We need our own AC servo motor for machine builders who drive ballscrews, belt axes and gearboxes. They now buy this size elsewhere and wait months for it. Plan on 30,000 a year, sold in the middle of the market, so cost matters but so does a motor that never comes back. It gives 1.8 kW: 11.5 N m all day at 1500 r/min, 28.75 N m in bursts, 3000 r/min at most. There is no brake. Our 220 V three-phase drive supplies 11.8 A continuously and 32 A for short times. The encoder must be absolute, 23 bits a turn, and must count turns with the power off, from a 3.6 V battery in the cable.

It has to bolt onto existing machines: 130 mm square flange, 110 h7 pilot, four M8 screws on a 145 mm circle, put in from behind. The shaft is 22 h6, reaches 55 mm past the mounting face, and has an 8 x 7 key and an M6 thread in its end. It takes 686 N across the middle of the key, 34 mm out, and 196 N along the shaft either way. Existing cables screw onto shell-20 receptacles, nine pins for power and seventeen for the encoder. Apart from the receptacles and whatever carries them, stay inside the 130 mm square, within 200 mm behind the face and under 10.5 kg. Rotor inertia should be 20 to 30 kg cm², so that heavy loads stay easy to tune.

It runs in 40 °C air on an iron plate, with class F insulation. With cables on it must be IP67, except at the shaft, where a seal against the load's oil will do. We have presses, lathes, mills, grinders, moulding and a winding line in house, and regular suppliers for castings, forgings, extrusions, sheet metal, rubber, sintered parts, circuit boards and coatings.

## Design

**What the torque, the drive and the envelope ask for**

11.5 N m from 11.8 A is 0.97 N m/A, and that must hold hot. At 3000 r/min the induced voltage must stay under 220 V. So the torque constant has a floor and a ceiling.

The mounting screws fix the width. An M8 head on the 145 mm circle reaches in to a radius of 66 mm. A round body of 128.6 mm passes it with 1.7 mm to spare. Beyond that circle, metal must keep clear of the four corners, so eight ribs fill out the 130 mm square between the screws.

**Ten poles, twelve teeth and neodymium**

Twelve slots with ten poles put one coil on each tooth, so the end turns stay short. A distributed winding would span several teeth and spend more of the 200 mm on copper that makes no torque.

Each coil has 50 turns of 0.85 mm wire. Two in series and two such pairs in parallel give 100 turns a phase. With 1.13 mWb a pole and a winding factor of 0.933, 4.44 × 125 Hz × 100 × 0.933 × 1.13 mWb gives about 58 V a phase at 1500 r/min. That is 3 × 58 / 157 = 1.11 N m/A cold, and 201 V between lines at 3000 r/min.

Ferrite magnets are cheaper but have about a third of the remanence. The 72 mm stack would grow to some 216 mm, longer than the whole space behind the flange. So the rotor carries 20 neodymium magnets in two rows, set 3° apart against cogging. At top speed each 17 g magnet pulls outward with 0.017 × 0.038 × 314² = 64 N, under 0.1 MPa on its glue. A 0.3 mm glass-fibre band backs the glue up and leaves a 0.6 mm air gap.

The rotor core stays solid, without lightening holes. Core and shaft give about 15 kg cm², magnets 5 and the brass balance rings 2.5, so about 23 in all.

**Getting the heat out**

Each wire carries 5.9 A in 0.57 mm², or 10.4 A/mm². That works only if the heat has a short way out, so the winding is potted in epoxy and the aluminium housing is shrunk onto the stator.

The fit is 0.2 mm. Aluminium outgrows iron by 0.00137 mm/K on this diameter, so 0.08 mm is left at 110 °C. With a 4.3 mm wall that presses with 70,000 × 0.077/120 × 4.3/60 = 3.2 MPa. At a friction of 0.15 it holds over 700 N m against a peak of 28.75. A radial 4 mm dowel clocks the stack and backs the fit up.

**An open tube between two shields**

A cast pot, housing and rear end in one, saves a joint. But 1° of draft over 112 mm adds 2 mm to the wall at one end, more than the room beside the M8 heads. It also closes the rear end, where the power leads are plugged in.

So the housing is a length of 6063 extrusion with hollow ribs, bored and milled. The shields are die-cast A380, turned where they fit. Four M6 × 130 screws run through every second rib into 12 mm of thread in the front shield. At 5 N m each pulls about 4 kN, and friction in the joint then carries some 150 N m.

The length adds up as front shield 18, housing 112, rear shield with its seat 10 and encoder cover 41: 181 mm.

**Shaft and bearings**

The 22 mm shaft end must pass through the front bearing, so a 6205 with a 25 mm bore sits there and a 6204 at the rear, 104.5 mm apart. With 686 N at the key, the front bearing carries 686 × 155/104.5 = 1,020 N and the rear one 330 N. With 196 N of pull and 90 N of preload added, and a catalogue rating of 14 kN, the front bearing's fatigue life is about 22,000 h at 1500 r/min. The C45 shaft sees 22 MPa of bending in its circlip groove. A notch factor of 3 makes that 66 MPa, against a fatigue strength of over 200 MPa.

Clamping both bearings would trap the difference in growth: about 0.1 mm when the motor is 90 K warmer. So only the front one is clamped, by a steel retainer. The rear one slides in its seat under a wave washer, whose force changes by less than 10 N over that 0.1 mm. An O-ring in the seat keeps its outer ring from creeping round.

**An encoder with its own bearings**

A disc fixed straight to the shaft, with its sensor on the shield, would save two bearings. But the shield moves about 0.12 mm along the shaft as the motor warms, and the sensor's gap would move with it. Each disc would also have to be aligned inside the finished motor.

So the encoder is a unit with its own hub, two 6802 bearings, a glass disc and a board, calibrated on the bench. A screw draws the hub onto a 1:10 taper. A thin spring plate keeps the body from turning but follows run-out. Disc and optical sensor give the 23 bits, and a turn counter on the board reads a ring magnet and runs on the battery.

**Receptacles, leads and seals**

The stator's iron ends 105 mm behind the face. A power receptacle set straight into the housing would need a hole for its 25.4 mm tail over the stator, or its flange would hang over the rear joint. A 13.5 mm block lifts it clear and gives the leads room to bend. Three 2 mm² leads pass through a slot behind the resin to a keyed plug on the connection ring, a copper-layered board that joins the coils in star. Their bow lets the receptacle lift by 35 mm. The earth lead has its own screw on the housing. The encoder receptacle stands on a tower of the cover, with seven wires to a small plug.

O-rings seal the housing joints and the cover. Flat gaskets seal block and receptacles, with metal collars that stop their squeeze at 20 %. A lip seal closes the shaft. All are FKM, which costs more than nitrile: at the 108 to 114 °C expected by the encoder, nitrile would be at its limit. For the same reason the bearings are closed with steel discs, not with nitrile seals.

**Processes at 30,000 a year**

Laminations, retainer and spring plate are stamped, insulators moulded in glass-filled PPS, slot liners extruded. The shaft is turned, hardened at the seal land and ground. The rotor sheets have their own strip. Cutting them from the slugs of the stator's bore would save steel, and stays open as a saving.

**Order of assembly and service**

The stator is wound, the housing shrunk on, the dowel pressed in and the resin poured. Ring, block and power receptacle follow, and the plug goes in at the open rear end. The front bearing is clamped in its shield before the shaft goes in, because the retainer's screws are out of reach later. The rotor enters from the front in a jig, then come rear shield, body screws, encoder and cover.

For service the cover comes off with four screws, and an M5 screw pushes the encoder off its taper.

**Check against the brief**

- Flange, pilot, shaft and key: met, with 130 mm, 109.98 mm, four 9 mm holes on 145 mm, 21.99 x 55 mm, 8 x 7 and M6.
- Receptacles: shell 20 with nine and seventeen pins, as asked. Their wiring is open: earth is on G and the phases on B, I and F, and the buyer must say whether the existing cables match.
- Length behind the face: met, 181 mm. Width: met, 130 mm.
- Mass: met, 9.5 kg. Inertia: met, about 23 kg cm².
- Continuous torque: to be tested. Hot, 11.5 N m is estimated to take about 11.8 A, which is all the drive supplies. If it takes more, the stack must grow into the 19 mm of spare length, and the voltage at 3000 r/min be worked out again.
- Peak torque: to be tested, with about 30 N m expected at 32 A.
- 3000 r/min: to be tested under load. The induced 201 V leaves 19 V of the 220 for the winding's own drop, and on mains more than about 5 % low the drive must weaken the field a little.
- Shaft loads: met in strength, by the 66 MPa above. The brief names no bearing life, so whether 22,000 h, or half that at 3000 r/min, is enough has to be asked. Grease life at running temperature is to be tested.
- Class F in 40 °C air: missed. The winding is to be tested, and is expected near 134 °C against 155. But the power plug and its socket on the connection ring are rated for only 125 °C, and the ring's FR4 usually for 130 °C. Before release a keyed pair rated for 155 °C has to be found that fits the 9 mm between the ring and the rear shield's ribs, and whose plug passes the housing's 20 x 8 mm slot. The ring must then be laid out for the new socket's pins, on polyimide rated for 155 °C. It may cost more and need more room, and the heat run must measure plug, socket and ring too.
- IP67 with cables on: to be tested. The shaft's lip seal is outside it, as allowed. Its sprung lip faces the load's oil, and is to be tested in it.
- 23 bits and turn count: to be tested on the first calibrated units.
- Cost: not costed. Bought parts, castings and tools have to be priced at 30,000 a year before release.

The weakest spot is heat at the encoder. It is expected near 108 °C, or 114 °C on an unpainted plate, which puts its plug and socket over their rating, so the 40 °C air is missed here too. The first heat run must measure them and the seals. Before release the encoder's plug and socket must become a seven-way type rated for at least 125 °C. It may take more room, so its place on the board and the wires' loop over it have to be worked out. The board's lamp, sensor and chips are types rated for 125 °C. The model doesn't have the new plugs and sockets yet, neither the encoder's nor the power leads', nor the new connection ring. There is no temperature sensor in the winding, so overload protection rests on the drive. That stays open until its trip is matched to the winding's measured heating.

design.py (build123d, millimetres) builds the pieces and their assembly, and ends with product, the parts list, where each made piece names the folder of its shop programs. Its other words: bodies: what moves as one, the first standing still; joins: how the copies of a body hold; joints: a tree, each at 0 in the pose drawn; loose: taken away before the rest moves; cables: drawn only; order: each copy with the way it comes from, and how far; show: about six seconds of the product at work; stands: false if it is held, hung or bolted down; mounted: what a wall, door or bench holds; in_place: wound, tied or threaded where it sits; yearly: how many are made in a year; spec: the ratings, loads, sizes and flows of such a product; drives: what moves each axis; tools: tool points with their payload. Part 1 of 2:

FILE: design.py
"""AC servo motor, 1.8 kW, 11.5 N m at 1500 r/min: 130 mm flange, 12 slots, 10 poles, 23-bit multi-turn encoder, no brake."""

import functools
import math

from build123d import *


# The z of a round piece is the motor's axis: +z toward the shaft's end, +y toward the receptacles. A station (..._AT) counts from the mounting face.

# Outline that the housing and both shields share
FRAME = 130
BODY_D = 128.6
RIB_IN, RIB_OUT, RIB_R = 31, 43, 1  # the flanks of the eight ribs, from the middle
PAD_W = 51
SEAM_STEP = 0.5  # the shields stand so far in from the housing
TIE_X, TIE_Y, TIE_HOLE, TIE_LENGTH = 36.5, 58.5, 6.6, 130  # the M6 body screws lie in every second rib

# Die castings
STOCK = 0.5  # on faces that are machined
DRAFT, CORE_DRAFT, COVER_DRAFT = 1, 3, 0.75
CAST_R, ROOT_R, EDGE_R, BLEND_R = 1.2, 0.6, 0.8, 1
LEAD_IN = 0.5
SPIGOT_H, SPIGOT_PLAY = 4, 0.08
CORD, CORD_SEAT_W, CORD_SEAT_H = 1.5, 2, 1.2  # O-rings and their seats

# Front shield: flange 130, pilot 110 h7, four holes for M8 on a circle of 145
FLANGE_R, EAR_T, FLANGE_T, FRONT_T = 20, 13, 16.5, 18
PILOT_D, PILOT_H, PILOT_WALL = 109.98, 4, 3.5
MOUNT_PCD, MOUNT_HOLE = 145, 9
JACK_X, JACK_Y, JACK_SINK = 60, 48.5, 5.8  # two M5 holes for jacking the motor off
WEB_FRONT, WEB_REAR, WEB_RIB, WEB_RIBS = -4, -8, 3.5, 8
SEAL_HUB_D, SEAL_FACE, SEAL_FLOOR, SHAFT_PASS = 48, 3.5, -3.8, 36  # the circlip and the press's sleeve pass through
CLIP_ROOM_D, CLIP_ROOM_AT = 45, -6.5
HUB_WALL = 4
RETAINER_D, RETAINER_BORE, RETAINER_T, RETAINER_PCD = 76, 45, 4, 64
RETAINER_BOSS, RETAINER_NIP = 9.5, 0.15  # the bearing stands so far out of its hub, so that the retainer clamps it
RETAINER_HOLE, RETAINER_SINK, M4_THREAD, M4_DRILL, M4_CORE, M4_LEAD = 4.5, 9.2, 10, 12, 3.1, 9  # its countersunk screws centre and clock it
POCKET_D, POCKET_RIM, POCKET_DEPTH, POCKET_R, TIE_BOSS = 115, 3.2, 13, 1.5, 10.5  # the mounting face is cored out round the pilot
EAR_CORE_D, EAR_CORE_DEPTH, TIE_CORE_D, TIE_SIDE_CORE = 4, 9, 4.6, (42.5, 54.5)

# Housing
HOUSING_AT, HOUSING_L = -FRONT_T, 112
STATOR_BORE, REAR_BORE = 120, 118
LEAD_SLOT_W, LEAD_SLOT_L, LEAD_SLOT_R, LEAD_SLOT_AT = 20, 8, 3, -120  # it lies behind the resin's level and lets the power plug through
EARTH_X, EARTH_AT = -6, -97.5
STOP_SEAT_D, STOP_SEAT_DEPTH = 5.2, 0.4  # bare seats that locate and earth the connector block
LOCK_PIN_D, LOCK_PIN_L, LOCK_PIN_FIT = 4, 8, 0.02  # a radial dowel clocks the stator and backs its shrink fit up; the earth lug lies over it

# Rear shield, from its joint with the housing
REAR_AT, REAR_T = HOUSING_AT - HOUSING_L, 6
COVER_SEAT_D, COVER_SEAT_H = 92, 4
REAR_INSIDE, REAR_FLOOR, WING_SEAT = -1.5, -5, -7.5
SEAT_CORE_W, SEAT_CORE_FLOOR, BOSS_D, BOSS_TOP = 5, -6, 6.5, 3.5
REAR_RIBS, REAR_RIB_H, REAR_PASS, REAR_RELIEF_D = 6, 4, 16, 37
WING_SPAN, WING_PAD_D = 57, 8
CREEP_RING_AT, CREEP_GROOVE_DEPTH = -119, 1.25  # an O-ring in the seat keeps the sliding bearing from creeping round

# Encoder cover, from its seat
COVER_AT, COVER_L = REAR_AT - REAR_T - COVER_SEAT_H, 41
COVER_FLANGE_D, COVER_FLANGE_T, COVER_D = 90.5, 3, 72.4
COVER_BORE, COVER_END_T, COVER_LIP_D, COVER_LIP_H = 67, 3, 72, 2.2
FINS, FIN_PITCH, FIN_D, FIN_T, FIN_END_R = 18, 15, 86, 2.5, 5
TOWER_W, TOWER_TOP = 41.6, 50.5
COVER_PCD = 83

# Receptacles: MIL-DTL-5015 shell 20, thread 1 1/4-18, flange 38 with holes 29.4 apart
SHELL_W, SHELL_R, SHELL_T, SHELL_HOLES = 38, 4.3, 3.2, 29.4
SHELL_D, SHELL_H = 31.75, 22
SHELL_BORE, SHELL_TAIL_D, SHELL_TAIL, INSERT_D, INSERT_TOP = 27, 25.4, 4, 23, 7
CONTACT_TIP, CUP_END, POWER_PIN, SIGNAL_PIN = 19, -7, 2.4, 1.6
POWER_RING, SIGNAL_RINGS = 8, (8.5, 4.2)
POWER_AT, SIGNAL_AT = -107.5, COVER_AT - COVER_L / 2
BLOCK_W, BLOCK_H = 38.4, 13.5
WAY_W, WAY_BOSS_R, WAY_R = 33, 4.8, 1.5  # the way for the leads through gaskets and block
TOWER_WAY_W, TOWER_BOSS_R = 35, 3.5
TOWER_CORE_D, TOWER_CORE_DEPTH, TOWER_CORE_X, TOWER_CORE_Y = 3.6, 6, 16.5, 37.8  # lighten the tower's corners, outside the O-ring
GASKET_W, GASKET_T, GASKET_GAP, GASKET_HOLE = 39, 2, 1.6, 5.2
STOP_D = 5  # collars round the screws stand in the gaskets: they set the squeeze, take the screws' pull and carry the earth
POWER_SEAT, SIGNAL_SEAT = FRAME / 2 + BLOCK_H + 2 * GASKET_GAP, TOWER_TOP + GASKET_GAP
CAP_D, CAP_SKIRT, CAP_RIM_D, CAP_T, CAP_DRAFT = 34.2, 17.5, 38, 1.4, 0.6
STRETCH = 0.009  # caps and sleeve are by this share smaller at their closed ends than what they grip
LOOP_R, LOOP_T, LOOP_W, POWER_CAP_TURN = 4.6, 1.6, 3.2, 45

# Stator: on a tooth, x runs across it and y outward
SHEET, SHEETS, STACK_AT = 0.5, 144, -33
STACK = SHEET * SHEETS
SLOTS, STATOR_ID, SHRINK_FIT = 12, 82, 0.2  # 0.08 of the fit is left at 110 C, and it lets go at 165 C
TOOTH_W, TIP_BACK, YOKE, SLOT_MOUTH, SLOT_R = 11, 42.3, 52.7, 3, 0.9
PEG_Y, PEG_HOLE, PEG_D, PEG_L = 54.3, 2.5, 2.4, 3
NOTCH_W, NOTCH_FLOOR, NOTCH_R = LOCK_PIN_D + 0.1, FRAME / 2 - LOCK_PIN_L - 0.2, 0.3
LINER_T, LINER_OVER, LINER_LIP = 0.5, 1, 9.5
SADDLE_H, SADDLE_R, CHEEK_T, INSULATOR_DRAFT = 2.5, 1, 1.6, 0.6
INNER_CHEEK_W, INNER_CHEEK_H, OUTER_CHEEK_W, OUTER_CHEEK_H = 18, 7.5, 25, 10
PIN_X, PIN_Y, PIN_D, PIN_L, PIN_FOOT, PIN_FIT = 4.5, 54.3, 1.5, 11, 2, 0.012  # the pins are knurled
PIN_POINT, PIN_BOSS_D, PIN_BOSS_H, WIRE_NOTCH = 0.2, 4, 8, 3.6
WIRE_D, TURNS, NEEDLE_GAP = 0.85, 50, 2.6  # of a coil; two coils in series and two such pairs side by side make a phase
RING_D, RING_BORE, RING_T, RING_PIN_HOLE = 116, 60, 2, 1.7
LIVE_GAP = 3.3  # from the ring's bare copper to the housing
LEAD_D, LEAD_BEND, LEAD_PITCH, LEAD_RUN_R, LEAD_RUN_PITCH = 2.2, 7, 7, 49, 2.5
POWER_ROW_R, POWER_ROW_ANGLE, POWER_PITCH, POWER_TAIL = 41, 195, 5.7, 1.2  # the socket's pins stand in a row over a slot
POWER_SOCKET_L, POWER_SOCKET_W, POWER_SOCKET_H, POWER_MOUTH = 14, 18.4, 7.4, 12
POWER_PLUG_L, POWER_PLUG_W, POWER_PLUG_H, POWER_PLUG_IN = 16, 16.4, 5, 9
TAIL_RELIEF_W, TAIL_RELIEF_DEPTH = 4.4, 1.6  # in the resin, under the socket's pins
RING_AT = STACK_AT - STACK - OUTER_CHEEK_H

# Rotor
POLES, CORE_D, CORE_SEAT_D, CORE_FIT = 10, 73, 30, 0.04
POLE_RIB_W, POLE_RIB_H, SKEW = 1.6, 1, 3  # the rear half of the stack is turned over, which skews its magnets
CORE_KEY_W, CORE_KEY_DEPTH, CORE_KEY_PLAY = 5, 1.9, 0.1
MAGNET_T, MAGNET_EDGE, MAGNET_ARC, BAND_T = 3.6, 1.3, 33, 0.3
MAGNET_L = STACK / 2 - 0.4  # the rows meet in the middle and end clear of the balance rings
BALANCE_D, BALANCE_T, BALANCE_FIT = 78, 4, 0.06

# Bearings (bore, outside, width, inner ring's rim) and seal
FRONT_BEARING, FRONT_BEARING_AT = (25, 52, 15, 33.6), -9  # 6205, located
REAR_BEARING, REAR_BEARING_AT = (20, 47, 14, 28.6), -114  # 6204, sliding
HUB_BEARING = (15, 24, 5, 17.9)  # 6802
BEARING_FIT, SLIDE_FIT = 0.007, 0.01  # the middle of k5 on the shaft, and of H6 in the rear shield
GLUE_GAP = 0.02  # the encoder's thin bearings slip onto its hub and into its body, and are bonded there
SEAL_D, SEAL_OD, SEAL_W, SEAL_FIT = 25, 40, 7, 0.25
WAVE = (39.2, 46.6, 0.6, 2.2)  # bore, outside, strip, fitted height; 3.3 high when free, and 84 N/mm stiff
HUB_WAVE = (20.4, 23.6, 0.25, 2)  # between the outer rings of the encoder's bearings; 2.8 high when free, and 19 N/mm stiff
WAVE_PRESS = 0.3  # of their preload, so much is drawn
SHIM_OD, SHIM_ID, SHIM_T = 46.8, 37, 0.5
FRONT_CLIP = (23.9, 1.2, 4.4, 3, 2, 4, 4.2)  # DIN 471: groove, thickness, lug, back, plier hole, lug width, gap
HUB_CLIP = (14.3, 1, 3.6, 2.2, 1.7, 3.4, 3.3)
FRONT_BEARING_END, REAR_BEARING_END = FRONT_BEARING_AT - FRONT_BEARING[2], REAR_BEARING_AT - REAR_BEARING[2]
FRONT_HUB_END = FRONT_BEARING_END + RETAINER_NIP
SPRING_FLOOR = REAR_BEARING_END - WAVE[3] - SHIM_T

# Shaft: end 22 h6 x 55, key DIN 6885 8 x 7, centre thread M6 x 20
SHAFT_D, SHAFT_TIP = 21.99, 55
SEAL_LAND_D, SEAL_LAND_AT = 24.96, 6
KEY_W, KEY_H, KEY_L, KEY_DEPTH, KEY_AT = 8, 7, 36, 4, 34
KEYWAY_W, KEYWAY_RUN = KEY_W - 0.03, KEY_L - KEY_W + 0.2  # P9, and the length between the centres of its ends
END_THREAD, END_DRILL = 20, 25
COLLAR_D, REAR_SHOULDER_D, NECK_D, NECK_END = 33, 26, 14, -136
COLLAR_END, CORE_SEAT_END = STACK_AT + BALANCE_T, STACK_AT - STACK - BALANCE_T - 1
TAPER_D, TAPER_AT, TAPER_L, TAPER = 9, -137.6, 12, 0.1  # 1:10, for the encoder's hub
TAPER_THREAD, TAPER_DRILL = 12, 14.5
SLEEVE_WALL, SLEEVE_L, SLEEVE_DRAFT = 0.8, 48, 0.55

# Encoder, from the front face of its body
MOUNT_T, MOUNT_L, MOUNT_TAB_W, MOUNT_R, WING_SLOT_ARC = 0.3, 65, 12.4, 2.5, 8
ARM_SPAN, ARM_W, ARM_R = 45, 1.2, 0.6  # eight thin arms in a square: the mount gives 0.2 kN/mm across the shaft, and holds 2.3 kN m/rad about it
MOUNT_RING_D, MOUNT_BORE, SPOKE_W = 31, 17, 5  # the stiff cross that ties the square's corners
MOUNT_PAD_Y, MOUNT_PAD_H, MOUNT_SCREW_X, MOUNT_SCREW_Y = 17, 0.8, 3.5, 20  # the body touches the mount with two pads only
ENCODER_AT = REAR_AT + WING_SEAT - MOUNT_T
ENCODER_D, ENCODER_L, ENCODER_LIP, ENCODER_LIP_D, DISC_ROOM_D = 46, 20, 2.2, 22.6, 36
BOARD_SCREW_R, BOARD_SCREW_ANGLES, M2_THREAD, M2_DRILL = 20.5, (30, 150, 270), 6, 7.5
HUB_SHOULDER = -ENCODER_LIP - 2 * HUB_BEARING[2] - HUB_WAVE[3]
HUB_FLANGE_D, HUB_SHOULDER_D, DISC_AT, HUB_END = 22, 17.5, -16.2, -22.2
DISC_D, DISC_BORE, DISC_T, DISC_PLAY = 34, 12, 1, 0.3  # the play is room for centring the disc by its tracks
JACK_THREAD = 5  # an M5 screw in place of the hub's screw pushes the encoder off its taper
TURN_MAGNET = (12, 8, 3)  # for the turn counter
BOARD_T, BOARD_BORE, BOARD_HOLE = 1.6, 14, 2.2
SOCKET_W, SOCKET_L, SOCKET_H, SOCKET_MOUTH, WAYS, WAY_PITCH = 12, 4.1, 4.25, 20.5, 7, 1.25  # JST GH
PLUG_W, PLUG_L, PLUG_H, PLUG_IN, SIGNAL_WIRE_D = 10, 5.7, 2.8, 3, 0.9

# Labels
PLATE_L, PLATE_W, PLATE_R, PLATE_AT, FILM_T = 56, 36, 3, -69, 0.2
WARNING_W, WARNING_H, WARNING_R, WARNING_Y = 26, 16, 1, -4

# Screws: pitch, then head diameter, height and socket
PITCH = {2: 0.4, 3: 0.5, 4: 0.7, 5: 0.8, 6: 1}
CAP_HEAD = {3: (5.5, 3, 2.5), 4: (7, 4, 3), 6: (10, 6, 5)}
SUNK_HEAD = (8.96, 2.5)  # M4: diameter and socket
KNURLS, KNURL_W = 36, 0.4  # on the body screws' heads
PAN_HEAD = {2: (4, 1.6), 3: (5.6, 2.4), 4: (8, 3.1)}
M3_THREAD, M3_DRILL, M3_CORE, M3_LEAD = 8, 9.5, 2.4, 6
LOCK_WASHER = {3: (3.1, 6.2, 0.8), 4: (4.1, 7.6, 0.9)}
FLAT_WASHER, SMALL_WASHER = (3.2, 7, 0.5), (3.2, 6, 0.5)
LUG_W, LUG_T, LUG_REACH, LUG_TUBE, LUG_BARREL = 8, 0.8, 12, 4, 5

UP, DOWN = (Align.CENTER, Align.CENTER, Align.MIN), (Align.CENTER, Align.CENTER, Align.MAX)
OUTWARD, RADIAL = (Align.CENTER, Align.MIN), (Align.MIN, Align.CENTER)


def lean(depth, angle=CORE_DRAFT):
    return abs(depth) * math.tan(math.radians(angle))


def polar(radius, angle):
    return radius * math.cos(math.radians(angle)), radius * math.sin(math.radians(angle))


def swung(point, angle):
    c, s = polar(1, angle)
    return point[0] * c - point[1] * s, point[0] * s + point[1] * c


def section(points, round_at=(), radius=CAST_R):
    """A half section through (radius, z) points, to be revolved; the corners whose numbers are in round_at are rounded."""
    with BuildSketch(Plane.XZ) as half:
        with BuildLine():
            Polyline(*points, close=True)
        make_face()
        if round_at:
            fillet([half.vertices().sort_by_distance((*points[k], 0))[0] for k in round_at], radius)
    return half.sketch


def bore(profile):
    """The room inside a turned profile."""
    return section([(0, profile[0][1]), *profile, (0, profile[-1][1])])


def trough(inner, outer, floor, mouth):
    """The section of a cast ring-shaped recess that is inner to outer wide at its mouth."""
    slope = lean(mouth - floor)
    return section([(inner, mouth), (inner + slope, floor), (outer - slope, floor), (outer, mouth)], (1, 2))


TIE_HOLES = [swung((TIE_X, TIE_Y), 90 * k) for k in range(4)]
SPARE_HOLES = [swung((-TIE_X, TIE_Y), 90 * k) for k in range(4)]
MOUNT_HOLES = [polar(MOUNT_PCD / 2, 45 + 90 * k) for k in range(4)]
JACK_HOLES = [(JACK_X, JACK_Y), (-JACK_X, -JACK_Y)]
EAR_CORES = [swung(p, 90 * k) for p in ((JACK_X, JACK_Y), (JACK_Y, JACK_X), TIE_SIDE_CORE) for k in range(4)]
RETAINER_HOLES = [polar(RETAINER_PCD / 2, 45 + 90 * k) for k in range(4)]
COVER_HOLES = [polar(COVER_PCD / 2, 45 + 90 * k) for k in range(4)]
WING_HOLES = [(WING_SPAN / 2, 0), (-WING_SPAN / 2, 0)]
SHELL_SCREWS = [swung((SHELL_HOLES / 2, SHELL_HOLES / 2), 90 * k) for k in range(4)]
MOUNT_SCREWS = [(x, y) for y in (MOUNT_SCREW_Y, -MOUNT_SCREW_Y) for x in (MOUNT_SCREW_X, -MOUNT_SCREW_X)]
BOARD_SCREWS = [polar(BOARD_SCREW_R, a) for a in BOARD_SCREW_ANGLES]
HALF_SLOT = 180 / SLOTS
TEETH = [2 * HALF_SLOT * k for k in range(SLOTS)]  # a tooth lies at the top, under the dowel
COIL_PINS = [swung((x, PIN_Y), a) for a in TEETH for x in (PIN_X, -PIN_X)]
POWER_HOLES = [swung((0, POWER_ROW_R + k * POWER_PITCH), POWER_ROW_ANGLE) for k in (1, 0, -1)]  # U, V, W


@functools.cache
def frame_outline(step=0, across=FRAME):
    """The round body and the ribs' flanks stand in by step; across is the size over the ribs."""
    with BuildSketch() as outline:
        Circle(BODY_D / 2 - step)
        with GridLocations(RIB_IN + RIB_OUT, 0, 2, 1):
            Rectangle(RIB_OUT - RIB_IN - 2 * step, across)
        with GridLocations(0, RIB_IN + RIB_OUT, 1, 2):
            Rectangle(across, RIB_OUT - RIB_IN - 2 * step)
        Rectangle(PAD_W - 2 * step, across / 2, align=OUTWARD)
        fillet(outline.vertices(), RIB_R)
    return outline.sketch


@functools.cache
def lead_way():
    with BuildSketch() as way:
        Rectangle(WAY_W, WAY_W)
        with Locations(*SHELL_SCREWS):
            Circle(WAY_BOSS_R, mode=Mode.SUBTRACT)
        fillet(way.vertices(), WAY_R)
    return way.sketch


# ---------------------------------------------------------------- Shields, housing and covers

FRONT_SPIGOT_R, REAR_SPIGOT_R, COVER_LIP_R = ((d - SPIGOT_PLAY) / 2 for d in (STATOR_BORE, REAR_BORE, COVER_LIP_D))

# Turned profiles, (radius, z), each from the end that the tool comes from
FRONT_SPIGOT = [(FRONT_SPIGOT_R - LEAD_IN, -FRONT_T - SPIGOT_H), (FRONT_SPIGOT_R, -FRONT_T - SPIGOT_H + LEAD_IN), (FRONT_SPIGOT_R, -FRONT_T)]
FRONT_PILOT = [(PILOT_D / 2 - LEAD_IN, PILOT_H), (PILOT_D / 2, PILOT_H - LEAD_IN), (PILOT_D / 2, 0)]
FRONT_SEAT = [(FRONT_BEARING[1] / 2 + LEAD_IN, FRONT_HUB_END), (FRONT_BEARING[1] / 2, FRONT_HUB_END + LEAD_IN), (FRONT_BEARING[1] / 2, FRONT_BEARING_AT),
              (CLIP_ROOM_D / 2, FRONT_BEARING_AT), (CLIP_ROOM_D / 2, CLIP_ROOM_AT), (SHAFT_PASS / 2, CLIP_ROOM_AT), (SHAFT_PASS / 2, SEAL_FLOOR)]
SEAL_SEAT = [(SEAL_OD / 2 + lean(1, 20), SEAL_FACE), (SEAL_OD / 2, SEAL_FACE - 1), (SEAL_OD / 2, SEAL_FLOOR)]
REAR_HUB_END, REAR_SEAT_R, SEAT_FACE = REAR_BEARING_AT - REAR_AT, (REAR_BEARING[1] + SLIDE_FIT) / 2, COVER_AT - REAR_AT
REAR_RELIEF = SPRING_FLOOR - REAR_AT - STOCK
REAR_SPIGOT = [(REAR_SPIGOT_R - LEAD_IN, SPIGOT_H), (REAR_SPIGOT_R, SPIGOT_H - LEAD_IN), (REAR_SPIGOT_R, 0)]
REAR_SEAT = [(REAR_SEAT_R + LEAD_IN, REAR_HUB_END), (REAR_SEAT_R, REAR_HUB_END - LEAD_IN), (REAR_SEAT_R, SPRING_FLOOR - REAR_AT),
             (REAR_RELIEF_D / 2, SPRING_FLOOR - REAR_AT), (REAR_RELIEF_D / 2, REAR_RELIEF), (REAR_PASS / 2, REAR_RELIEF), (REAR_PASS / 2, REAR_FLOOR - STOCK)]
COVER_LIP = [(COVER_LIP_R - LEAD_IN, COVER_LIP_H), (COVER_LIP_R, COVER_LIP_H - LEAD_IN), (COVER_LIP_R, 0)]


def cord_seat(d, face, way):
    """The mouth of a bore that takes a spigot with an O-ring at its root; way is the direction into the bore."""
    return [(d / 2 + CORD_SEAT_W, face), (d / 2 + CORD_SEAT_W, face + way * CORD_SEAT_H), (d / 2 + 0.3, face + way * CORD_SEAT_H), (d / 2, face + way * (CORD_SEAT_H + 0.3))]


COVER_SEAT = [*cord_seat(COVER_LIP_D, SEAT_FACE, 1), (COVER_LIP_D / 2, WING_SEAT)]
STACK_STOP = STACK_AT - STACK - HOUSING_AT
HOUSING_FRONT = [*cord_seat(STATOR_BORE, 0, -1), (STATOR_BORE / 2, STACK_STOP), (REAR_BORE / 2, STACK_STOP)]
HOUSING_REAR = cord_seat(REAR_BORE, -HOUSING_L, 1)


def faced(profile, beyond):
    """What is turned off outside a spigot's profile, out to the corners, and beyond its end."""
    return section([(0, beyond), (0, profile[0][1]), *profile, (FRAME, profile[-1][1]), (FRAME, beyond)])


def flange_pockets():
    with BuildSketch(Plane.XY.offset(STOCK)) as pockets:
        Rectangle(FRAME - 2 * POCKET_RIM, 2 * (RIB_OUT - POCKET_RIM))
        Rectangle(2 * (RIB_OUT - POCKET_RIM), FRAME - 2 * POCKET_RIM)
        Circle(BODY_D / 2 - POCKET_RIM)
        Circle(POCKET_D / 2, mode=Mode.SUBTRACT)
        with Locations(*TIE_HOLES):
            Circle(TIE_BOSS / 2, mode=Mode.SUBTRACT)
        with PolarLocations(POCKET_D / 2, WEB_RIBS):
            Rectangle(FRAME / 4, WEB_RIB - 1, mode=Mode.SUBTRACT)
        fillet(pockets.vertices(), POCKET_R)
    return pockets.sketch


def body_blend(step, middle, arc):
    """Where the front shield's round body rises from a step of its flange; the ends lie in the ribs."""
    r = BODY_D / 2 - SEAM_STEP - lean(step + STOCK, DRAFT)
    with BuildPart() as blend:
        with BuildSketch(Plane.XZ.rotated((0, 0, middle - arc / 2))):
            with Locations((r, -step)):
                Rectangle(2 * BLEND_R, 2 * BLEND_R)
                with Locations((BLEND_R, -BLEND_R)):
                    Circle(BLEND_R + 0.03, mode=Mode.SUBTRACT)
        revolve(axis=Axis.Z, revolution_arc=arc)
    return blend.part


@functools.cache
def front_shield_casting():
    """Parted at the mounting face."""
    parting, top, hub_end, spigot_end = Plane.XY.offset(STOCK), PILOT_H + STOCK, FRONT_HUB_END - STOCK, -FRONT_T - SPIGOT_H - STOCK
    hub_r, seat_r, web = FRONT_BEARING[1] / 2 + HUB_WALL, FRONT_BEARING[1] / 2 - STOCK, (WEB_FRONT + WEB_REAR) / 2
    with BuildPart() as casting:
        with BuildSketch(parting):
            RectangleRounded(FRAME, FRAME, FLANGE_R)
        extrude(amount=-EAR_T - STOCK, taper=DRAFT)
        with BuildSketch(parting):
            Rectangle(FRAME, 2 * (RIB_OUT - SEAM_STEP))
            Rectangle(2 * (RIB_OUT - SEAM_STEP), FRAME)
        extrude(amount=-FLANGE_T - STOCK, taper=DRAFT)
        fillet(casting.edges(Select.NEW), ROOT_R)
        fillet(casting.edges().filter_by_position(Axis.Z, -EAR_T - 0.01, -EAR_T + 0.01).filter_by(GeomType.CIRCLE), EDGE_R)
        extrude(parting * frame_outline(SEAM_STEP), amount=-FRONT_T - 2 * STOCK, taper=DRAFT)
        with PolarLocations(0, 4):
            add([body_blend(FLANGE_T, 0, 70), body_blend(EAR_T, 45, 18)])
        with Locations(parting):
            Cone(PILOT_D / 2 + STOCK + lean(PILOT_H), PILOT_D / 2 + STOCK, PILOT_H, align=UP)
        with Locations((0, 0, spigot_end)):
            Cone(FRONT_SPIGOT_R + STOCK, FRONT_SPIGOT_R + STOCK + lean(SPIGOT_H), SPIGOT_H, align=UP)
            Cylinder(hub_r + 1, spigot_end - hub_end, align=DOWN)
        revolve(trough(SEAL_HUB_D / 2, PILOT_D / 2 - PILOT_WALL, WEB_FRONT, top), Axis.Z, mode=Mode.SUBTRACT)
        revolve(trough(hub_r, STATOR_BORE / 2 - SPIGOT_H, WEB_REAR, hub_end), Axis.Z, mode=Mode.SUBTRACT)
        extrude(flange_pockets(), amount=-POCKET_DEPTH - STOCK, taper=CORE_DRAFT, mode=Mode.SUBTRACT)
        fillet(casting.edges(Select.LAST).group_by(Axis.Z)[0], ROOT_R)
        for crest, inner, outer in ((0, SEAL_HUB_D / 2 - 1, PILOT_D / 2 - 2), (-FLANGE_T, hub_r - 1, STATOR_BORE / 2 - SPIGOT_H + 0.5)):
            with BuildSketch(Plane.XY.offset(web)):
                with PolarLocations((inner + outer) / 2, WEB_RIBS, 180 / WEB_RIBS):
                    Rectangle(outer - inner, WEB_RIB)
            extrude(amount=crest - web, taper=CORE_DRAFT)
            fillet(casting.edges(Select.NEW), ROOT_R)
        with Locations(*[(x, y, WEB_FRONT) for x, y in RETAINER_HOLES]):
            Cone(RETAINER_BOSS / 2 - 0.5, RETAINER_BOSS / 2 + 0.3, WEB_FRONT - hub_end, align=DOWN)
        fillet(casting.edges(Select.NEW), ROOT_R)
        with Locations(*[(x, y, hub_end) for x, y in RETAINER_HOLES]):
            Cone(M4_CORE / 2, M4_CORE / 2 - lean(M4_LEAD, 2), M4_LEAD, align=UP, mode=Mode.SUBTRACT)  # leads the tap drill
        revolve(bore([(seat_r, hub_end), (seat_r - lean(FRONT_BEARING[2], 1.5), FRONT_BEARING_AT - STOCK), (CLIP_ROOM_D / 2 - STOCK, FRONT_BEARING_AT - STOCK),
                      (CLIP_ROOM_D / 2 - STOCK - 0.2, CLIP_ROOM_AT - STOCK), (SHAFT_PASS / 2 - STOCK, CLIP_ROOM_AT - STOCK), (SHAFT_PASS / 2 - STOCK - 0.3, SEAL_FLOOR + STOCK),
                      (SEAL_OD / 2 - STOCK - 0.3, SEAL_FLOOR + STOCK), (SEAL_OD / 2 - STOCK, top)]), Axis.Z, mode=Mode.SUBTRACT)
        with Locations(*[(x, y, STOCK) for x, y in MOUNT_HOLES]):
            Cone(MOUNT_HOLE / 2 - 0.8, MOUNT_HOLE / 2 - 0.2, EAR_T + STOCK, align=DOWN, mode=Mode.SUBTRACT)
        with Locations(*[(x, y, STOCK) for x, y in EAR_CORES]):
            Cone(EAR_CORE_D / 2 - lean(EAR_CORE_DEPTH), EAR_CORE_D / 2, EAR_CORE_DEPTH + STOCK, align=DOWN, mode=Mode.SUBTRACT)
        with Locations(*[(x, y, -FRONT_T - STOCK) for x, y in TIE_HOLES]):
            Cone(TIE_CORE_D / 2, TIE_CORE_D / 2 - lean(POCKET_DEPTH, 2), POCKET_DEPTH + 2, align=UP, mode=Mode.SUBTRACT)  # leads the tap drill
    return casting.part


def make_front_shield():
    with BuildPart() as shield:
        add(front_shield_casting())
        revolve(faced(FRONT_PILOT, 2 * PILOT_H), Axis.Z, mode=Mode.SUBTRACT)
        with Locations((0, 0, SEAL_FACE)):
            Cylinder(RETAINER_PCD / 2, PILOT_H, align=UP, mode=Mode.SUBTRACT)
        revolve(section([(RETAINER_D / 2 + 5, FRONT_SPIGOT[0][1]), *FRONT_SPIGOT, (FRAME, -FRONT_T), (FRAME, 2 * FRONT_HUB_END), (0, 2 * FRONT_HUB_END),
                         (0, FRONT_HUB_END), (RETAINER_D / 2 + 5, FRONT_HUB_END)]), Axis.Z, mode=Mode.SUBTRACT)
        revolve(bore(FRONT_SEAT), Axis.Z, mode=Mode.SUBTRACT)
        revolve(bore(SEAL_SEAT), Axis.Z, mode=Mode.SUBTRACT)
        for holes, d in ((MOUNT_HOLES, MOUNT_HOLE), (TIE_HOLES, 6), (JACK_HOLES, 5)):
            with Locations(*holes):
                Hole(d / 2)
        with Locations(*[Pos(x, y, -EAR_T) * Rot(180, 0, 0) for x, y in JACK_HOLES]):
            CounterSinkHole(5 / 2, JACK_SINK / 2, 1, 90)
        with Locations(*[Pos(x, y, FRONT_HUB_END) * Rot(180, 0, 0) for x, y in RETAINER_HOLES]):
            CounterBoreHole((4 - PITCH[4]) / 2, 4 / 2, M4_THREAD, M4_DRILL)
    return shield.part


@functools.cache
def housing_profile():
    """The extruded section: every rib is hollow."""
    with BuildSketch() as profile:
        add(frame_outline())
        Circle(REAR_BORE / 2 - STOCK, mode=Mode.SUBTRACT)
        with Locations(*TIE_HOLES, *SPARE_HOLES):
            Circle(TIE_HOLE / 2, mode=Mode.SUBTRACT)
    return profile.sketch


def make_housing():
    pad = Plane((0, FRAME / 2, -HOUSING_AT), x_dir=(1, 0, 0), z_dir=(0, 1, 0))  # its y runs rearward from the mounting face
    wall = FRAME / 2 - REAR_BORE / 2 + 5
    with BuildPart() as housing:
        extrude(housing_profile(), amount=-HOUSING_L)
        revolve(bore(HOUSING_FRONT + HOUSING_REAR[::-1]), Axis.Z, mode=Mode.SUBTRACT)
        with BuildSketch(pad):
            with Locations((0, -LEAD_SLOT_AT)):
                RectangleRounded(LEAD_SLOT_W, LEAD_SLOT_L, LEAD_SLOT_R)
            with Locations((EARTH_X, -EARTH_AT)):
                Circle(4 / 2)
            with Locations((0, -EARTH_AT)):
                Circle((LOCK_PIN_D - LOCK_PIN_FIT) / 2)
        extrude(amount=-wall, mode=Mode.SUBTRACT)
        with Locations(pad), Locations(*[(x, y - POWER_AT) for x, y in SHELL_SCREWS]):
            CounterBoreHole(3 / 2, STOP_SEAT_D / 2, STOP_SEAT_DEPTH, wall)
    return housing.part


@functools.cache
def rear_shield_casting():
    """Parted at its joint with the housing."""
    parting, hub_end, seat = Plane.XY.offset(STOCK), REAR_HUB_END + STOCK, SEAT_FACE - STOCK
    hub_r, seat_r, pocket_r = REAR_SEAT_R + HUB_WALL, COVER_SEAT_D / 2, COVER_LIP_D / 2 - STOCK
    with BuildPart() as casting:
        extrude(parting * frame_outline(SEAM_STEP, FRAME - 2 * SEAM_STEP), amount=-REAR_T - STOCK, taper=DRAFT + 1)
        fillet(casting.edges().group_by(Axis.Z)[0], ROOT_R)
        revolve(section([(0, 0), (seat_r + 3, 0), (seat_r + 3, -REAR_T), (seat_r, -REAR_T), (seat_r - lean(COVER_SEAT_H), seat), (0, seat)], (3,)), Axis.Z)
        with Locations(parting):
            Cone(REAR_SPIGOT_R + STOCK + lean(SPIGOT_H), REAR_SPIGOT_R + STOCK, SPIGOT_H, align=UP)
            Cylinder(hub_r + 1, REAR_HUB_END, align=UP)
        revolve(trough(hub_r - 0.4, REAR_BORE / 2 - SPIGOT_H + 0.7, REAR_INSIDE, hub_end), Axis.Z, mode=Mode.SUBTRACT)
        revolve(trough((COVER_PCD - SEAT_CORE_W - 1) / 2, (COVER_PCD + SEAT_CORE_W - 1) / 2, SEAT_CORE_FLOOR, REAR_INSIDE), Axis.Z, mode=Mode.SUBTRACT)
        with BuildSketch(Plane.XY.offset(SEAT_CORE_FLOOR)):
            with PolarLocations(hub_r + 9, REAR_RIBS, 180 / REAR_RIBS):
                Rectangle(22, WEB_RIB + 0.5)
        extrude(amount=REAR_RIB_H - SEAT_CORE_FLOOR, taper=CORE_DRAFT)
        fillet(casting.edges(Select.NEW), ROOT_R)
        with Locations(*[(x, y, SEAT_CORE_FLOOR) for x, y in WING_HOLES + COVER_HOLES]):
            Cone(BOSS_D / 2, BOSS_D / 2 - 0.3, BOSS_TOP - SEAT_CORE_FLOOR, align=UP)  # over the tapped holes
        revolve(bore([(REAR_SEAT_R - STOCK, hub_end), (REAR_SEAT_R - STOCK - lean(REAR_HUB_END, 1.5), REAR_RELIEF + 2 * STOCK), (REAR_PASS / 2 - STOCK, REAR_RELIEF + 2 * STOCK),
                      (REAR_PASS / 2 - STOCK - 0.3, REAR_FLOOR)]), Axis.Z, mode=Mode.SUBTRACT)
        revolve(section([(0, REAR_FLOOR), (pocket_r - lean(seat - REAR_FLOOR), REAR_FLOOR), (pocket_r, seat), (0, seat)], (1,)), Axis.Z, mode=Mode.SUBTRACT)
        with Locations(*[(x, y, REAR_FLOOR) for x, y in WING_HOLES]):
            Cone(WING_PAD_D / 2 - 0.2, WING_PAD_D / 2, REAR_FLOOR - WING_SEAT + STOCK, align=DOWN)
        with Locations(*[(x, y, WING_SEAT - STOCK) for x, y in WING_HOLES], *[(x, y, seat) for x, y in COVER_HOLES]):
            Cone(M3_CORE / 2, M3_CORE / 2 - 0.2, M3_LEAD, align=UP, mode=Mode.SUBTRACT)  # leads the tap drill
        with Locations(*[(x, y, STOCK) for x, y in TIE_HOLES]):
            Cone(TIE_HOLE / 2 - 0.7, TIE_HOLE / 2 - 0.3, REAR_T + STOCK, align=DOWN, mode=Mode.SUBTRACT)
    return casting.part


def make_rear_shield():
    with BuildPart() as shield:
        add(rear_shield_casting())
        revolve(section([(REAR_SPIGOT_R - 8, SPIGOT_H), *REAR_SPIGOT, (FRAME, 0), (FRAME, 2 * REAR_HUB_END), (0, 2 * REAR_HUB_END), (0, REAR_HUB_END),
                         (REAR_SPIGOT_R - 8, REAR_HUB_END)]), Axis.Z, mode=Mode.SUBTRACT)
        revolve(bore(REAR_SEAT), Axis.Z, mode=Mode.SUBTRACT)
        with Locations((0, 0, CREEP_RING_AT - REAR_AT)):
            Cylinder(REAR_SEAT_R + CREEP_GROOVE_DEPTH, CORD_SEAT_W, mode=Mode.SUBTRACT)
        with Locations((0, 0, SEAT_FACE)):
            Cylinder(COVER_SEAT_D, COVER_SEAT_H, align=DOWN, mode=Mode.SUBTRACT)
        revolve(bore(COVER_SEAT), Axis.Z, mode=Mode.SUBTRACT)
        with Locations(*TIE_HOLES):
            Hole(TIE_HOLE / 2)
        for holes, face in ((COVER_HOLES, SEAT_FACE), (WING_HOLES, WING_SEAT)):
            with Locations(*[Pos(x, y, face) * Rot(180, 0, 0) for x, y in holes]):
                CounterBoreHole((3 - PITCH[3]) / 2, 3 / 2, M3_THREAD, M3_DRILL)
    return shield.part


TOWER_FACE = Plane((0, TOWER_TOP, SIGNAL_AT - COVER_AT), x_dir=(1, 0, 0), z_dir=(0, 1, 0))
CAST_STOP_R, BLOCK_FOOT = STOP_D / 2 + STOCK, GASKET_GAP + STOP_SEAT_DEPTH


@functools.cache
def cover_room():
    """What the die's core forms inside the encoder cover."""
    floor, mouth = COVER_END_T - COVER_L, COVER_LIP_H + STOCK
    with BuildPart() as room:
        revolve(section([(0, floor), (COVER_BORE / 2 - lean(mouth - floor, 1.6), floor), (COVER_BORE / 2, mouth), (0, mouth)], (1,)), Axis.Z)
    return room.part


@functools.cache
def tower_room():
    """What the die's slide forms: the way from the receptacle down to the encoder."""
    with BuildPart() as room:
        with BuildSketch(TOWER_FACE.offset(STOCK)) as way:
            Rectangle(TOWER_WAY_W, TOWER_WAY_W)
            with GridLocations(2 * (SHELL_HOLES - TOWER_BOSS_R), 2 * (SHELL_HOLES - TOWER_BOSS_R), 2, 2):
                RectangleRounded(SHELL_HOLES, SHELL_HOLES, TOWER_BOSS_R, mode=Mode.SUBTRACT)
            fillet(way.vertices().filter_by(lambda v: max(abs(v.X), abs(v.Y)) > SHELL_HOLES / 2 + 1), WAY_R)
        extrude(amount=COVER_BORE / 2 - 10 - TOWER_TOP, taper=1.5)
        with Locations(TOWER_FACE.offset(GASKET_GAP + STOCK)), Locations(*SHELL_SCREWS):
            Cone(M3_CORE / 2 - 0.2, M3_CORE / 2, M3_LEAD + 1, align=DOWN)  # leads the tap drill
    return room.part


@functools.cache
def encoder_cover_casting():
    """Parted at its seat."""
    base, tip = Plane.XY.offset(-COVER_FLANGE_T), FIN_D / 2 - lean(COVER_L - COVER_FLANGE_T, COVER_DRAFT)
    with BuildPart() as casting:
        with BuildSketch(base) as drum:
            Circle(COVER_D / 2)
            with PolarLocations(FIN_D / 2 - 5, FINS, 270 - FIN_PITCH * (FINS - 1) / 2, FIN_PITCH * FINS):
                Rectangle(10, FIN_T)
            fillet(drum.vertices(), 0.8)
        extrude(amount=COVER_FLANGE_T - COVER_L, taper=COVER_DRAFT)
        revolve(section([(0, -COVER_L), (tip + 0.05, -COVER_L), (tip + 1, 0), (0, 0)], (1,), FIN_END_R), Axis.Z, mode=Mode.INTERSECT)
        with Locations(base):
            Cone(COVER_FLANGE_D / 2 - lean(COVER_FLANGE_T), COVER_FLANGE_D / 2, COVER_FLANGE_T + STOCK, align=UP)
        with BuildSketch(Plane.XY.offset(STOCK)):
            Rectangle(TOWER_W, TOWER_TOP + 2 * STOCK, align=OUTWARD)
        extrude(amount=-COVER_L - STOCK, taper=COVER_DRAFT)
        fillet(casting.edges(Select.NEW), ROOT_R)
        with Locations((0, 0, STOCK)):
            Cone(COVER_LIP_R + STOCK + lean(COVER_LIP_H), COVER_LIP_R + STOCK, COVER_LIP_H, align=UP)
        add(cover_room(), mode=Mode.SUBTRACT)
        with Locations((0, TOWER_CORE_Y, STOCK)), GridLocations(2 * TOWER_CORE_X, 0, 2, 1):
            Cone(TOWER_CORE_D / 2 - lean(TOWER_CORE_DEPTH), TOWER_CORE_D / 2, TOWER_CORE_DEPTH + STOCK, align=DOWN, mode=Mode.SUBTRACT)
        with Locations(TOWER_FACE.offset(STOCK)):
            Box(2 * TOWER_W, 2 * COVER_L, 2, align=UP, mode=Mode.SUBTRACT)  # the slide's face
            with Locations(*SHELL_SCREWS):
                Cone(CAST_STOP_R + lean(GASKET_GAP), CAST_STOP_R, GASKET_GAP, align=UP)
        add(tower_room(), mode=Mode.SUBTRACT)
    return casting.part


def make_encoder_cover():
    with BuildPart() as cover:
        add(encoder_cover_casting())
        revolve(faced(COVER_LIP, 2 * COVER_LIP_H), Axis.Z, mode=Mode.SUBTRACT)
        with Locations(TOWER_FACE):
            Box(2 * TOWER_W, 2 * COVER_L, 2 * GASKET_GAP, align=UP, mode=Mode.SUBTRACT)
            with Locations(*SHELL_SCREWS):
                Cylinder(STOP_D / 2, GASKET_GAP, align=UP)
        with Locations(TOWER_FACE.offset(GASKET_GAP)), Locations(*SHELL_SCREWS):
            CounterBoreHole((3 - PITCH[3]) / 2, 3 / 2, M3_THREAD + GASKET_GAP, M3_DRILL + GASKET_GAP)
        with Locations(*COVER_HOLES):
            Hole(3.4 / 2, COVER_FLANGE_T)
    return cover.part


@functools.cache
def connector_block_casting():
    with BuildPart() as casting:
        with BuildSketch(Plane.XY.offset(-STOCK)):
            RectangleRounded(BLOCK_W, BLOCK_W, (BLOCK_W - SHELL_HOLES) / 2)
        extrude(amount=BLOCK_H + 2 * STOCK, taper=DRAFT + 0.3)
        with Locations(*[(x, y, BLOCK_H + STOCK) for x, y in SHELL_SCREWS]):
            Cone(CAST_STOP_R + lean(GASKET_GAP), CAST_STOP_R, GASKET_GAP, align=UP)
        with Locations(*[(x, y, -STOCK) for x, y in SHELL_SCREWS]):
            Cone(CAST_STOP_R, CAST_STOP_R + lean(BLOCK_FOOT), BLOCK_FOOT, align=DOWN)
        extrude(Plane.XY.offset(-STOCK) * lead_way(), amount=BLOCK_H + 2 * STOCK, taper=CORE_DRAFT, mode=Mode.SUBTRACT)
    return casting.part


def make_connector_block():
    with BuildPart() as block:
        add(connector_block_casting())
        Box(2 * BLOCK_W, 2 * BLOCK_W, BLOCK_H, align=UP, mode=Mode.INTERSECT)
        with Locations(*[(x, y, -BLOCK_FOOT) for x, y in SHELL_SCREWS]):
            Cylinder(STOP_D / 2, BLOCK_FOOT + BLOCK_H + GASKET_GAP, align=UP)
            Hole(3.4 / 2)
    return block.part


def make_gasket():
    with BuildPart() as gasket:
        with BuildSketch():
            RectangleRounded(GASKET_W, GASKET_W, (GASKET_W - SHELL_HOLES) / 2)
            add(lead_way(), mode=Mode.SUBTRACT)
            with Locations(*SHELL_SCREWS):
                Circle(GASKET_HOLE / 2, mode=Mode.SUBTRACT)
        extrude(amount=GASKET_T)
    return gasket.part


def make_bearing_retainer():
    with BuildPart() as retainer:
        Cylinder(RETAINER_D / 2, RETAINER_T, align=UP)
        Hole(RETAINER_BORE / 2)
        with Locations(*[(x, y, RETAINER_T) for x, y in RETAINER_HOLES]):
            CounterSinkHole(RETAINER_HOLE / 2, RETAINER_SINK / 2, counter_sink_angle=90)
    return retainer.part


# ---------------------------------------------------------------- Stator


def slot_wall(inset, lip):
    """The wall of a slot that lies on +y, from one lip round to the other, inset from the iron."""
    side = [swung(p, HALF_SLOT) for p in ((lip, TIP_BACK + inset), (TOOTH_W / 2 + inset, TIP_BACK + inset), (TOOTH_W / 2 + inset, YOKE - inset))]
    return [*side, (0, (YOKE - inset) / math.cos(math.radians(HALF_SLOT))), *[(-x, y) for x, y in side[::-1]]]


SLOT_LIP = lean(TIP_BACK, HALF_SLOT) - SLOT_MOUTH / 2 / math.cos(math.radians(HALF_SLOT))
SLOT = [(-SLOT_MOUTH / 2, STATOR_ID / 2 - 2), *slot_wall(0, SLOT_LIP), (SLOT_MOUTH / 2, STATOR_ID / 2 - 2)]
PEG_HOLES = [swung((0, PEG_Y), a) for a in TEETH]


@functools.cache
def stator_iron(d):
    with BuildSketch() as slot:
        Polygon(*SLOT[::-1], align=None)
        fillet(slot.vertices().filter_by(lambda v: abs(v.X) > SLOT_MOUTH or v.Y > YOKE), SLOT_R)
    with BuildSketch() as iron:
        Circle(d / 2)
        Circle(STATOR_ID / 2, mode=Mode.SUBTRACT)
        with PolarLocations(0, SLOTS, HALF_SLOT):
            add(slot.sketch, mode=Mode.SUBTRACT)
    return iron.sketch


def make_stator_lamination():
    with BuildPart() as lamination:
        extrude(stator_iron(STATOR_BORE + SHRINK_FIT), amount=SHEET)
        with Locations(*PEG_HOLES):
            Hole(PEG_HOLE / 2)
        with BuildSketch():
            with Locations((0, NOTCH_FLOOR)):
                RectangleRounded(NOTCH_W, NOTCH_W, NOTCH_R, align=OUTWARD)  # for the key of the stacking jig, and then the housing's dowel
        extrude(amount=SHEET, mode=Mode.SUBTRACT)
    return lamination.part


LINER_L = STACK + 2 * LINER_OVER


@functools.cache
def make_slot_liner():
    with BuildPart() as liner:
        with BuildSketch():
            with BuildLine():
                outside = FilletPolyline(*slot_wall(0, LINER_LIP), radius=SLOT_R)
                inside = FilletPolyline(*slot_wall(LINER_T, LINER_LIP), radius=SLOT_R - LINER_T)
                Line(outside @ 0, inside @ 0)
                Line(outside @ 1, inside @ 1)
            make_face()
        extrude(amount=LINER_L, dir=(0, 0, 1))
    return liner.part


@functools.cache
def insulator_body(draft):
    """It stands on the tooth's end at z = 0: a saddle between two cheeks, with two bosses for pins."""
    with BuildPart() as body:
        with BuildSketch():
            Rectangle(INNER_CHEEK_W, TIP_BACK, align=OUTWARD)
            Circle(STATOR_ID / 2 + 0.1, mode=Mode.SUBTRACT)
        extrude(amount=INNER_CHEEK_H, taper=draft)
        with BuildSketch():
            with Locations((0, YOKE)):
                Rectangle(OUTER_CHEEK_W, CHEEK_T, align=OUTWARD)
        extrude(amount=OUTER_CHEEK_H, taper=draft)
        with Locations((0, YOKE, PIN_BOSS_H)), GridLocations(2 * PIN_X, 0, 2, 1):
            Box(WIRE_NOTCH, 3 * CHEEK_T, OUTER_CHEEK_H, align=UP, mode=Mode.SUBTRACT)
        with BuildSketch(Plane.XZ.offset(-TIP_BACK + 0.3)) as saddle:
            Rectangle(TOOTH_W, SADDLE_H, align=OUTWARD)
            fillet(saddle.vertices().group_by(Axis.Y)[-1], SADDLE_R)
        extrude(amount=TIP_BACK - YOKE - 0.6)
        with Locations((0, PIN_Y)), GridLocations(2 * PIN_X, 0, 2, 1):
            Cone(PIN_BOSS_D / 2, PIN_BOSS_D / 2 - lean(PIN_BOSS_H, INSULATOR_DRAFT), PIN_BOSS_H, align=UP)
        with Locations((0, PEG_Y)):
            Box(2 * PIN_X, PEG_D + 1.2, CHEEK_T, align=UP)
    return body.part


def make_tooth_insulator():
    with BuildPart() as insulator:
        add(insulator_body(INSULATOR_DRAFT))
        with Locations((0, PEG_Y)):
            Cone(PEG_D / 2 - 0.15, PEG_D / 2, PEG_L, align=DOWN)
        with Locations((0, PIN_Y, PIN_BOSS_H)), GridLocations(2 * PIN_X, 0, 2, 1):
            Cylinder((PIN_D - PIN_FIT) / 2, PIN_BOSS_H - PIN_FOOT, align=DOWN, mode=Mode.SUBTRACT)
    return insulator.part

def make_coil_pin():
    with BuildPart() as pin:
        Cylinder(PIN_D / 2, PIN_L, align=UP)
        chamfer(pin.edges().filter_by(GeomType.CIRCLE), PIN_POINT)
    return pin.part


def coil_flank(y):
    """Half the coil's width at y: it leaves the winding needle its gap in the middle of the slot."""
    return lean(y, HALF_SLOT) - NEEDLE_GAP / 2


COIL_WINDOW, COIL_CORNER = TOOTH_W / 2 + LINER_T, SADDLE_R + LINER_T
COIL_TAILS = [(x, PIN_Y, -STACK / 2 - PIN_BOSS_H - WIRE_D) for x in (PIN_X, -PIN_X)]


def make_coil():
    """About the middle of its tooth; both ends are wrapped round the pins at the rear."""
    inner, outer = TIP_BACK + LINER_T, YOKE - LINER_T
    with BuildSketch(Plane.XZ) as turn:
        RectangleRounded(2 * COIL_WINDOW, STACK + 2 * SADDLE_H, COIL_CORNER)
    with BuildPart() as coil:
        with BuildSketch() as turns:
            Polygon((COIL_WINDOW, inner), (coil_flank(inner), inner), (coil_flank(outer), outer), (COIL_WINDOW, outer), align=None)
            fillet(turns.vertices(), WIRE_D / 2 + 0.1)
        sweep(path=turn.sketch.wire())
        with Locations(*COIL_TAILS):
            Cylinder(PIN_D / 2 + WIRE_D, WIRE_D, align=UP)
            with Locations((0, 0, WIRE_D / 2)):
                Cylinder(WIRE_D / 2 - 0.02, PIN_Y - YOKE + 2, rotation=(90, 0, 0), align=UP)
            Hole(PIN_D / 2, WIRE_D)
    return coil.part


def make_potting():
    """The resin round the coils, about the middle of the stack; it is poured round a mandrel, rear end up, and ends short of the connection ring and the lead slot."""
    front, rear = STACK / 2 + OUTER_CHEEK_H + 0.5, -STACK / 2 - OUTER_CHEEK_H + 0.4
    with BuildPart() as wound:
        for y in (TIP_BACK, YOKE):
            build = coil_flank(y) - COIL_WINDOW
            with BuildSketch(Plane.XZ.offset(-y)):
                RectangleRounded(2 * coil_flank(y), STACK + 2 * (SADDLE_H + build), COIL_CORNER + build)
        loft(ruled=True)
        with Locations(Pos(0, 0, STACK / 2), Pos(0, 0, -STACK / 2) * Rot(0, 180, 0)):
            add(insulator_body(0))
        with Locations(*[(x, y - 1, rear) for x, y, _ in COIL_TAILS]):
            Box(WIRE_NOTCH, PIN_BOSS_D + 2, -rear - STACK / 2 - PIN_BOSS_H, align=UP)
    with BuildPart() as potting:
        revolve(section([(STATOR_ID / 2, front), (STATOR_BORE / 2, front), (STATOR_BORE / 2, -STACK / 2), (REAR_BORE / 2, -STACK / 2), (REAR_BORE / 2, rear), (STATOR_ID / 2, rear)]), Axis.Z)
        extrude(stator_iron(2 * STATOR_BORE), amount=STACK / 2, both=True, mode=Mode.SUBTRACT)
        with PolarLocations(0, SLOTS):
            add(wound.part, mode=Mode.SUBTRACT)
        with Locations((0, 0, -LINER_L / 2)), PolarLocations(0, SLOTS, HALF_SLOT):
            add(make_slot_liner(), mode=Mode.SUBTRACT)
        with Locations(Rot(0, 0, -POWER_ROW_ANGLE) * Pos(0, POWER_ROW_R, rear)):
            Box(TAIL_RELIEF_W, 2 * POWER_PITCH + TAIL_RELIEF_W, TAIL_RELIEF_DEPTH, align=UP, mode=Mode.SUBTRACT)
    return potting.part


def make_connection_ring():
    with BuildPart() as ring:
        Cylinder(RING_D / 2, RING_T, align=UP)
        Hole(RING_BORE / 2)
        with Locations(*COIL_PINS, *POWER_HOLES):
            Hole(RING_PIN_HOLE / 2)
    return ring.part


def power_plug_body():
    """It comes from +x; the rib on top keys it."""
    with BuildPart() as body:
        with Locations((POWER_MOUTH - POWER_PLUG_IN + POWER_PLUG_L / 2, 0, POWER_SOCKET_H / 2)):
            Box(POWER_PLUG_L, POWER_PLUG_W, POWER_PLUG_H)
            with Locations((0, POWER_PITCH / 2, POWER_PLUG_H / 2)):
                Box(POWER_PLUG_L, 2, 0.5, align=UP)
    return body.part


def make_power_socket():
    """It stands on the ring, about its middle pin."""
    with BuildPart() as socket:
        with Locations((POWER_MOUTH - POWER_SOCKET_L / 2, 0)):
            Box(POWER_SOCKET_L, POWER_SOCKET_W, POWER_SOCKET_H, align=UP)
        with GridLocations(0, POWER_PITCH, 1, 3):
            Cylinder(PIN_D / 2, RING_T + POWER_TAIL, align=DOWN)
        add(power_plug_body(), mode=Mode.SUBTRACT)
    return socket.part


def make_power_plug():
    with BuildPart() as plug:
        add(power_plug_body())
        chamfer(plug.edges().group_by(Axis.X)[0].filter_by(Axis.Z).sort_by(SortBy.LENGTH)[-2:], LEAD_IN)
        with BuildSketch(Plane.YZ.offset(POWER_MOUTH - POWER_PLUG_IN + POWER_PLUG_L)):
            with Locations((0, POWER_SOCKET_H / 2)), GridLocations(POWER_PITCH, 0, 3, 1):
                RectangleRounded(LEAD_D + 1, LEAD_D + 1, 0.4)
        extrude(amount=-5, mode=Mode.SUBTRACT)
    return plug.part


# ---------------------------------------------------------------- Rotor

FRONT_SEAT_R, REAR_JOURNAL_R, CORE_SEAT_R = (FRONT_BEARING[0] + BEARING_FIT) / 2, (REAR_BEARING[0] + BEARING_FIT) / 2, (CORE_SEAT_D + CORE_FIT) / 2
TAPER_END = TAPER_AT - TAPER_L
CLIP_GROOVE_W = FRONT_CLIP[1] + 0.1


def taper_r(z):
    return (TAPER_D + TAPER * (z - TAPER_AT)) / 2


SHAFT_FRONT = [(SHAFT_D / 2 - 1, SHAFT_TIP), (SHAFT_D / 2, SHAFT_TIP - 1), (SHAFT_D / 2, SEAL_LAND_AT), (SEAL_LAND_D / 2 - 0.8, SEAL_LAND_AT), (SEAL_LAND_D / 2, SEAL_LAND_AT - 2),
               (SEAL_LAND_D / 2, FRONT_BEARING_AT), (FRONT_SEAT_R, FRONT_BEARING_AT), (FRONT_SEAT_R, FRONT_BEARING_END), (COLLAR_D / 2 - 0.3, FRONT_BEARING_END), (COLLAR_D / 2, FRONT_BEARING_END - 0.3),
               (COLLAR_D / 2, COLLAR_END)]
SHAFT_REAR = [(taper_r(TAPER_END), TAPER_END), (taper_r(NECK_END), NECK_END), (NECK_D / 2 - LEAD_IN, NECK_END), (NECK_D / 2, NECK_END + LEAD_IN),
              (NECK_D / 2, REAR_BEARING_END - 1), (REAR_JOURNAL_R - LEAD_IN, REAR_BEARING_END - 1), (REAR_JOURNAL_R, REAR_BEARING_END), (REAR_JOURNAL_R, REAR_BEARING_AT),
              (REAR_SHOULDER_D / 2 - 0.3, REAR_BEARING_AT), (REAR_SHOULDER_D / 2, REAR_BEARING_AT + 0.3), (REAR_SHOULDER_D / 2, CORE_SEAT_END), (CORE_SEAT_R - LEAD_IN, CORE_SEAT_END),
              (CORE_SEAT_R, CORE_SEAT_END + 1), (CORE_SEAT_R, COLLAR_END)]
CORE_KEY_FROM, CORE_KEY_TO = STACK_AT + 0.5, CORE_SEAT_END - 1  # the centres of the ends of the laminations' keyway


def make_shaft():
    """Both keyways face +x."""
    with BuildPart() as shaft:
        revolve(bore(SHAFT_FRONT + SHAFT_REAR[::-1]), Axis.Z)
        with Locations((0, 0, FRONT_BEARING_AT)):
            add(ring(FRONT_CLIP[0], COLLAR_D, CLIP_GROOVE_W), mode=Mode.SUBTRACT)
        with BuildSketch(Plane.YZ.offset(SHAFT_D / 2 - KEY_DEPTH)):
            with Locations((0, KEY_AT)):
                SlotCenterToCenter(KEYWAY_RUN, KEYWAY_W, rotation=90)
        with BuildSketch(Plane.YZ.offset(CORE_SEAT_D / 2 - CORE_KEY_DEPTH)):
            with Locations((0, (CORE_KEY_FROM + CORE_KEY_TO) / 2)):
                SlotCenterToCenter(CORE_KEY_FROM - CORE_KEY_TO, CORE_KEY_W, rotation=90)
        extrude(amount=KEY_H, mode=Mode.SUBTRACT)
        with Locations((0, 0, SHAFT_TIP)):
            CounterBoreHole((6 - PITCH[6]) / 2, 6 / 2, END_THREAD, END_DRILL)
            CounterSinkHole(6 / 2, 8 / 2, 2, 60)
        with Locations(Pos(0, 0, TAPER_END) * Rot(180, 0, 0)):
            CounterBoreHole((4 - PITCH[4]) / 2, 4 / 2, TAPER_THREAD, TAPER_DRILL)
            CounterSinkHole(4 / 2, 5 / 2, 1, 60)
    return shaft.part


@functools.cache
def rotor_outline():
    with BuildSketch() as outline:
        Circle(CORE_D / 2)
        with PolarLocations(CORE_D / 2, POLES, (SKEW + 360 / POLES) / 2):
            RectangleRounded(2 * POLE_RIB_H, POLE_RIB_W, 0.3)  # the magnets lie between these ribs
    return outline.sketch


@functools.cache
def rotor_eye():
    with BuildSketch() as eye:
        Circle(CORE_SEAT_D / 2)
        with Locations((CORE_SEAT_D / 2, 0)):
            RectangleRounded(2 * (CORE_KEY_DEPTH - 2 * CORE_KEY_PLAY), CORE_KEY_W - CORE_KEY_PLAY, 0.3, mode=Mode.SUBTRACT)  # the tab in the shaft's keyway
    return eye.sketch


def make_rotor_lamination():
    with BuildPart() as lamination:
        extrude(rotor_outline(), amount=SHEET)
        extrude(rotor_eye(), amount=SHEET, mode=Mode.SUBTRACT)
    return lamination.part
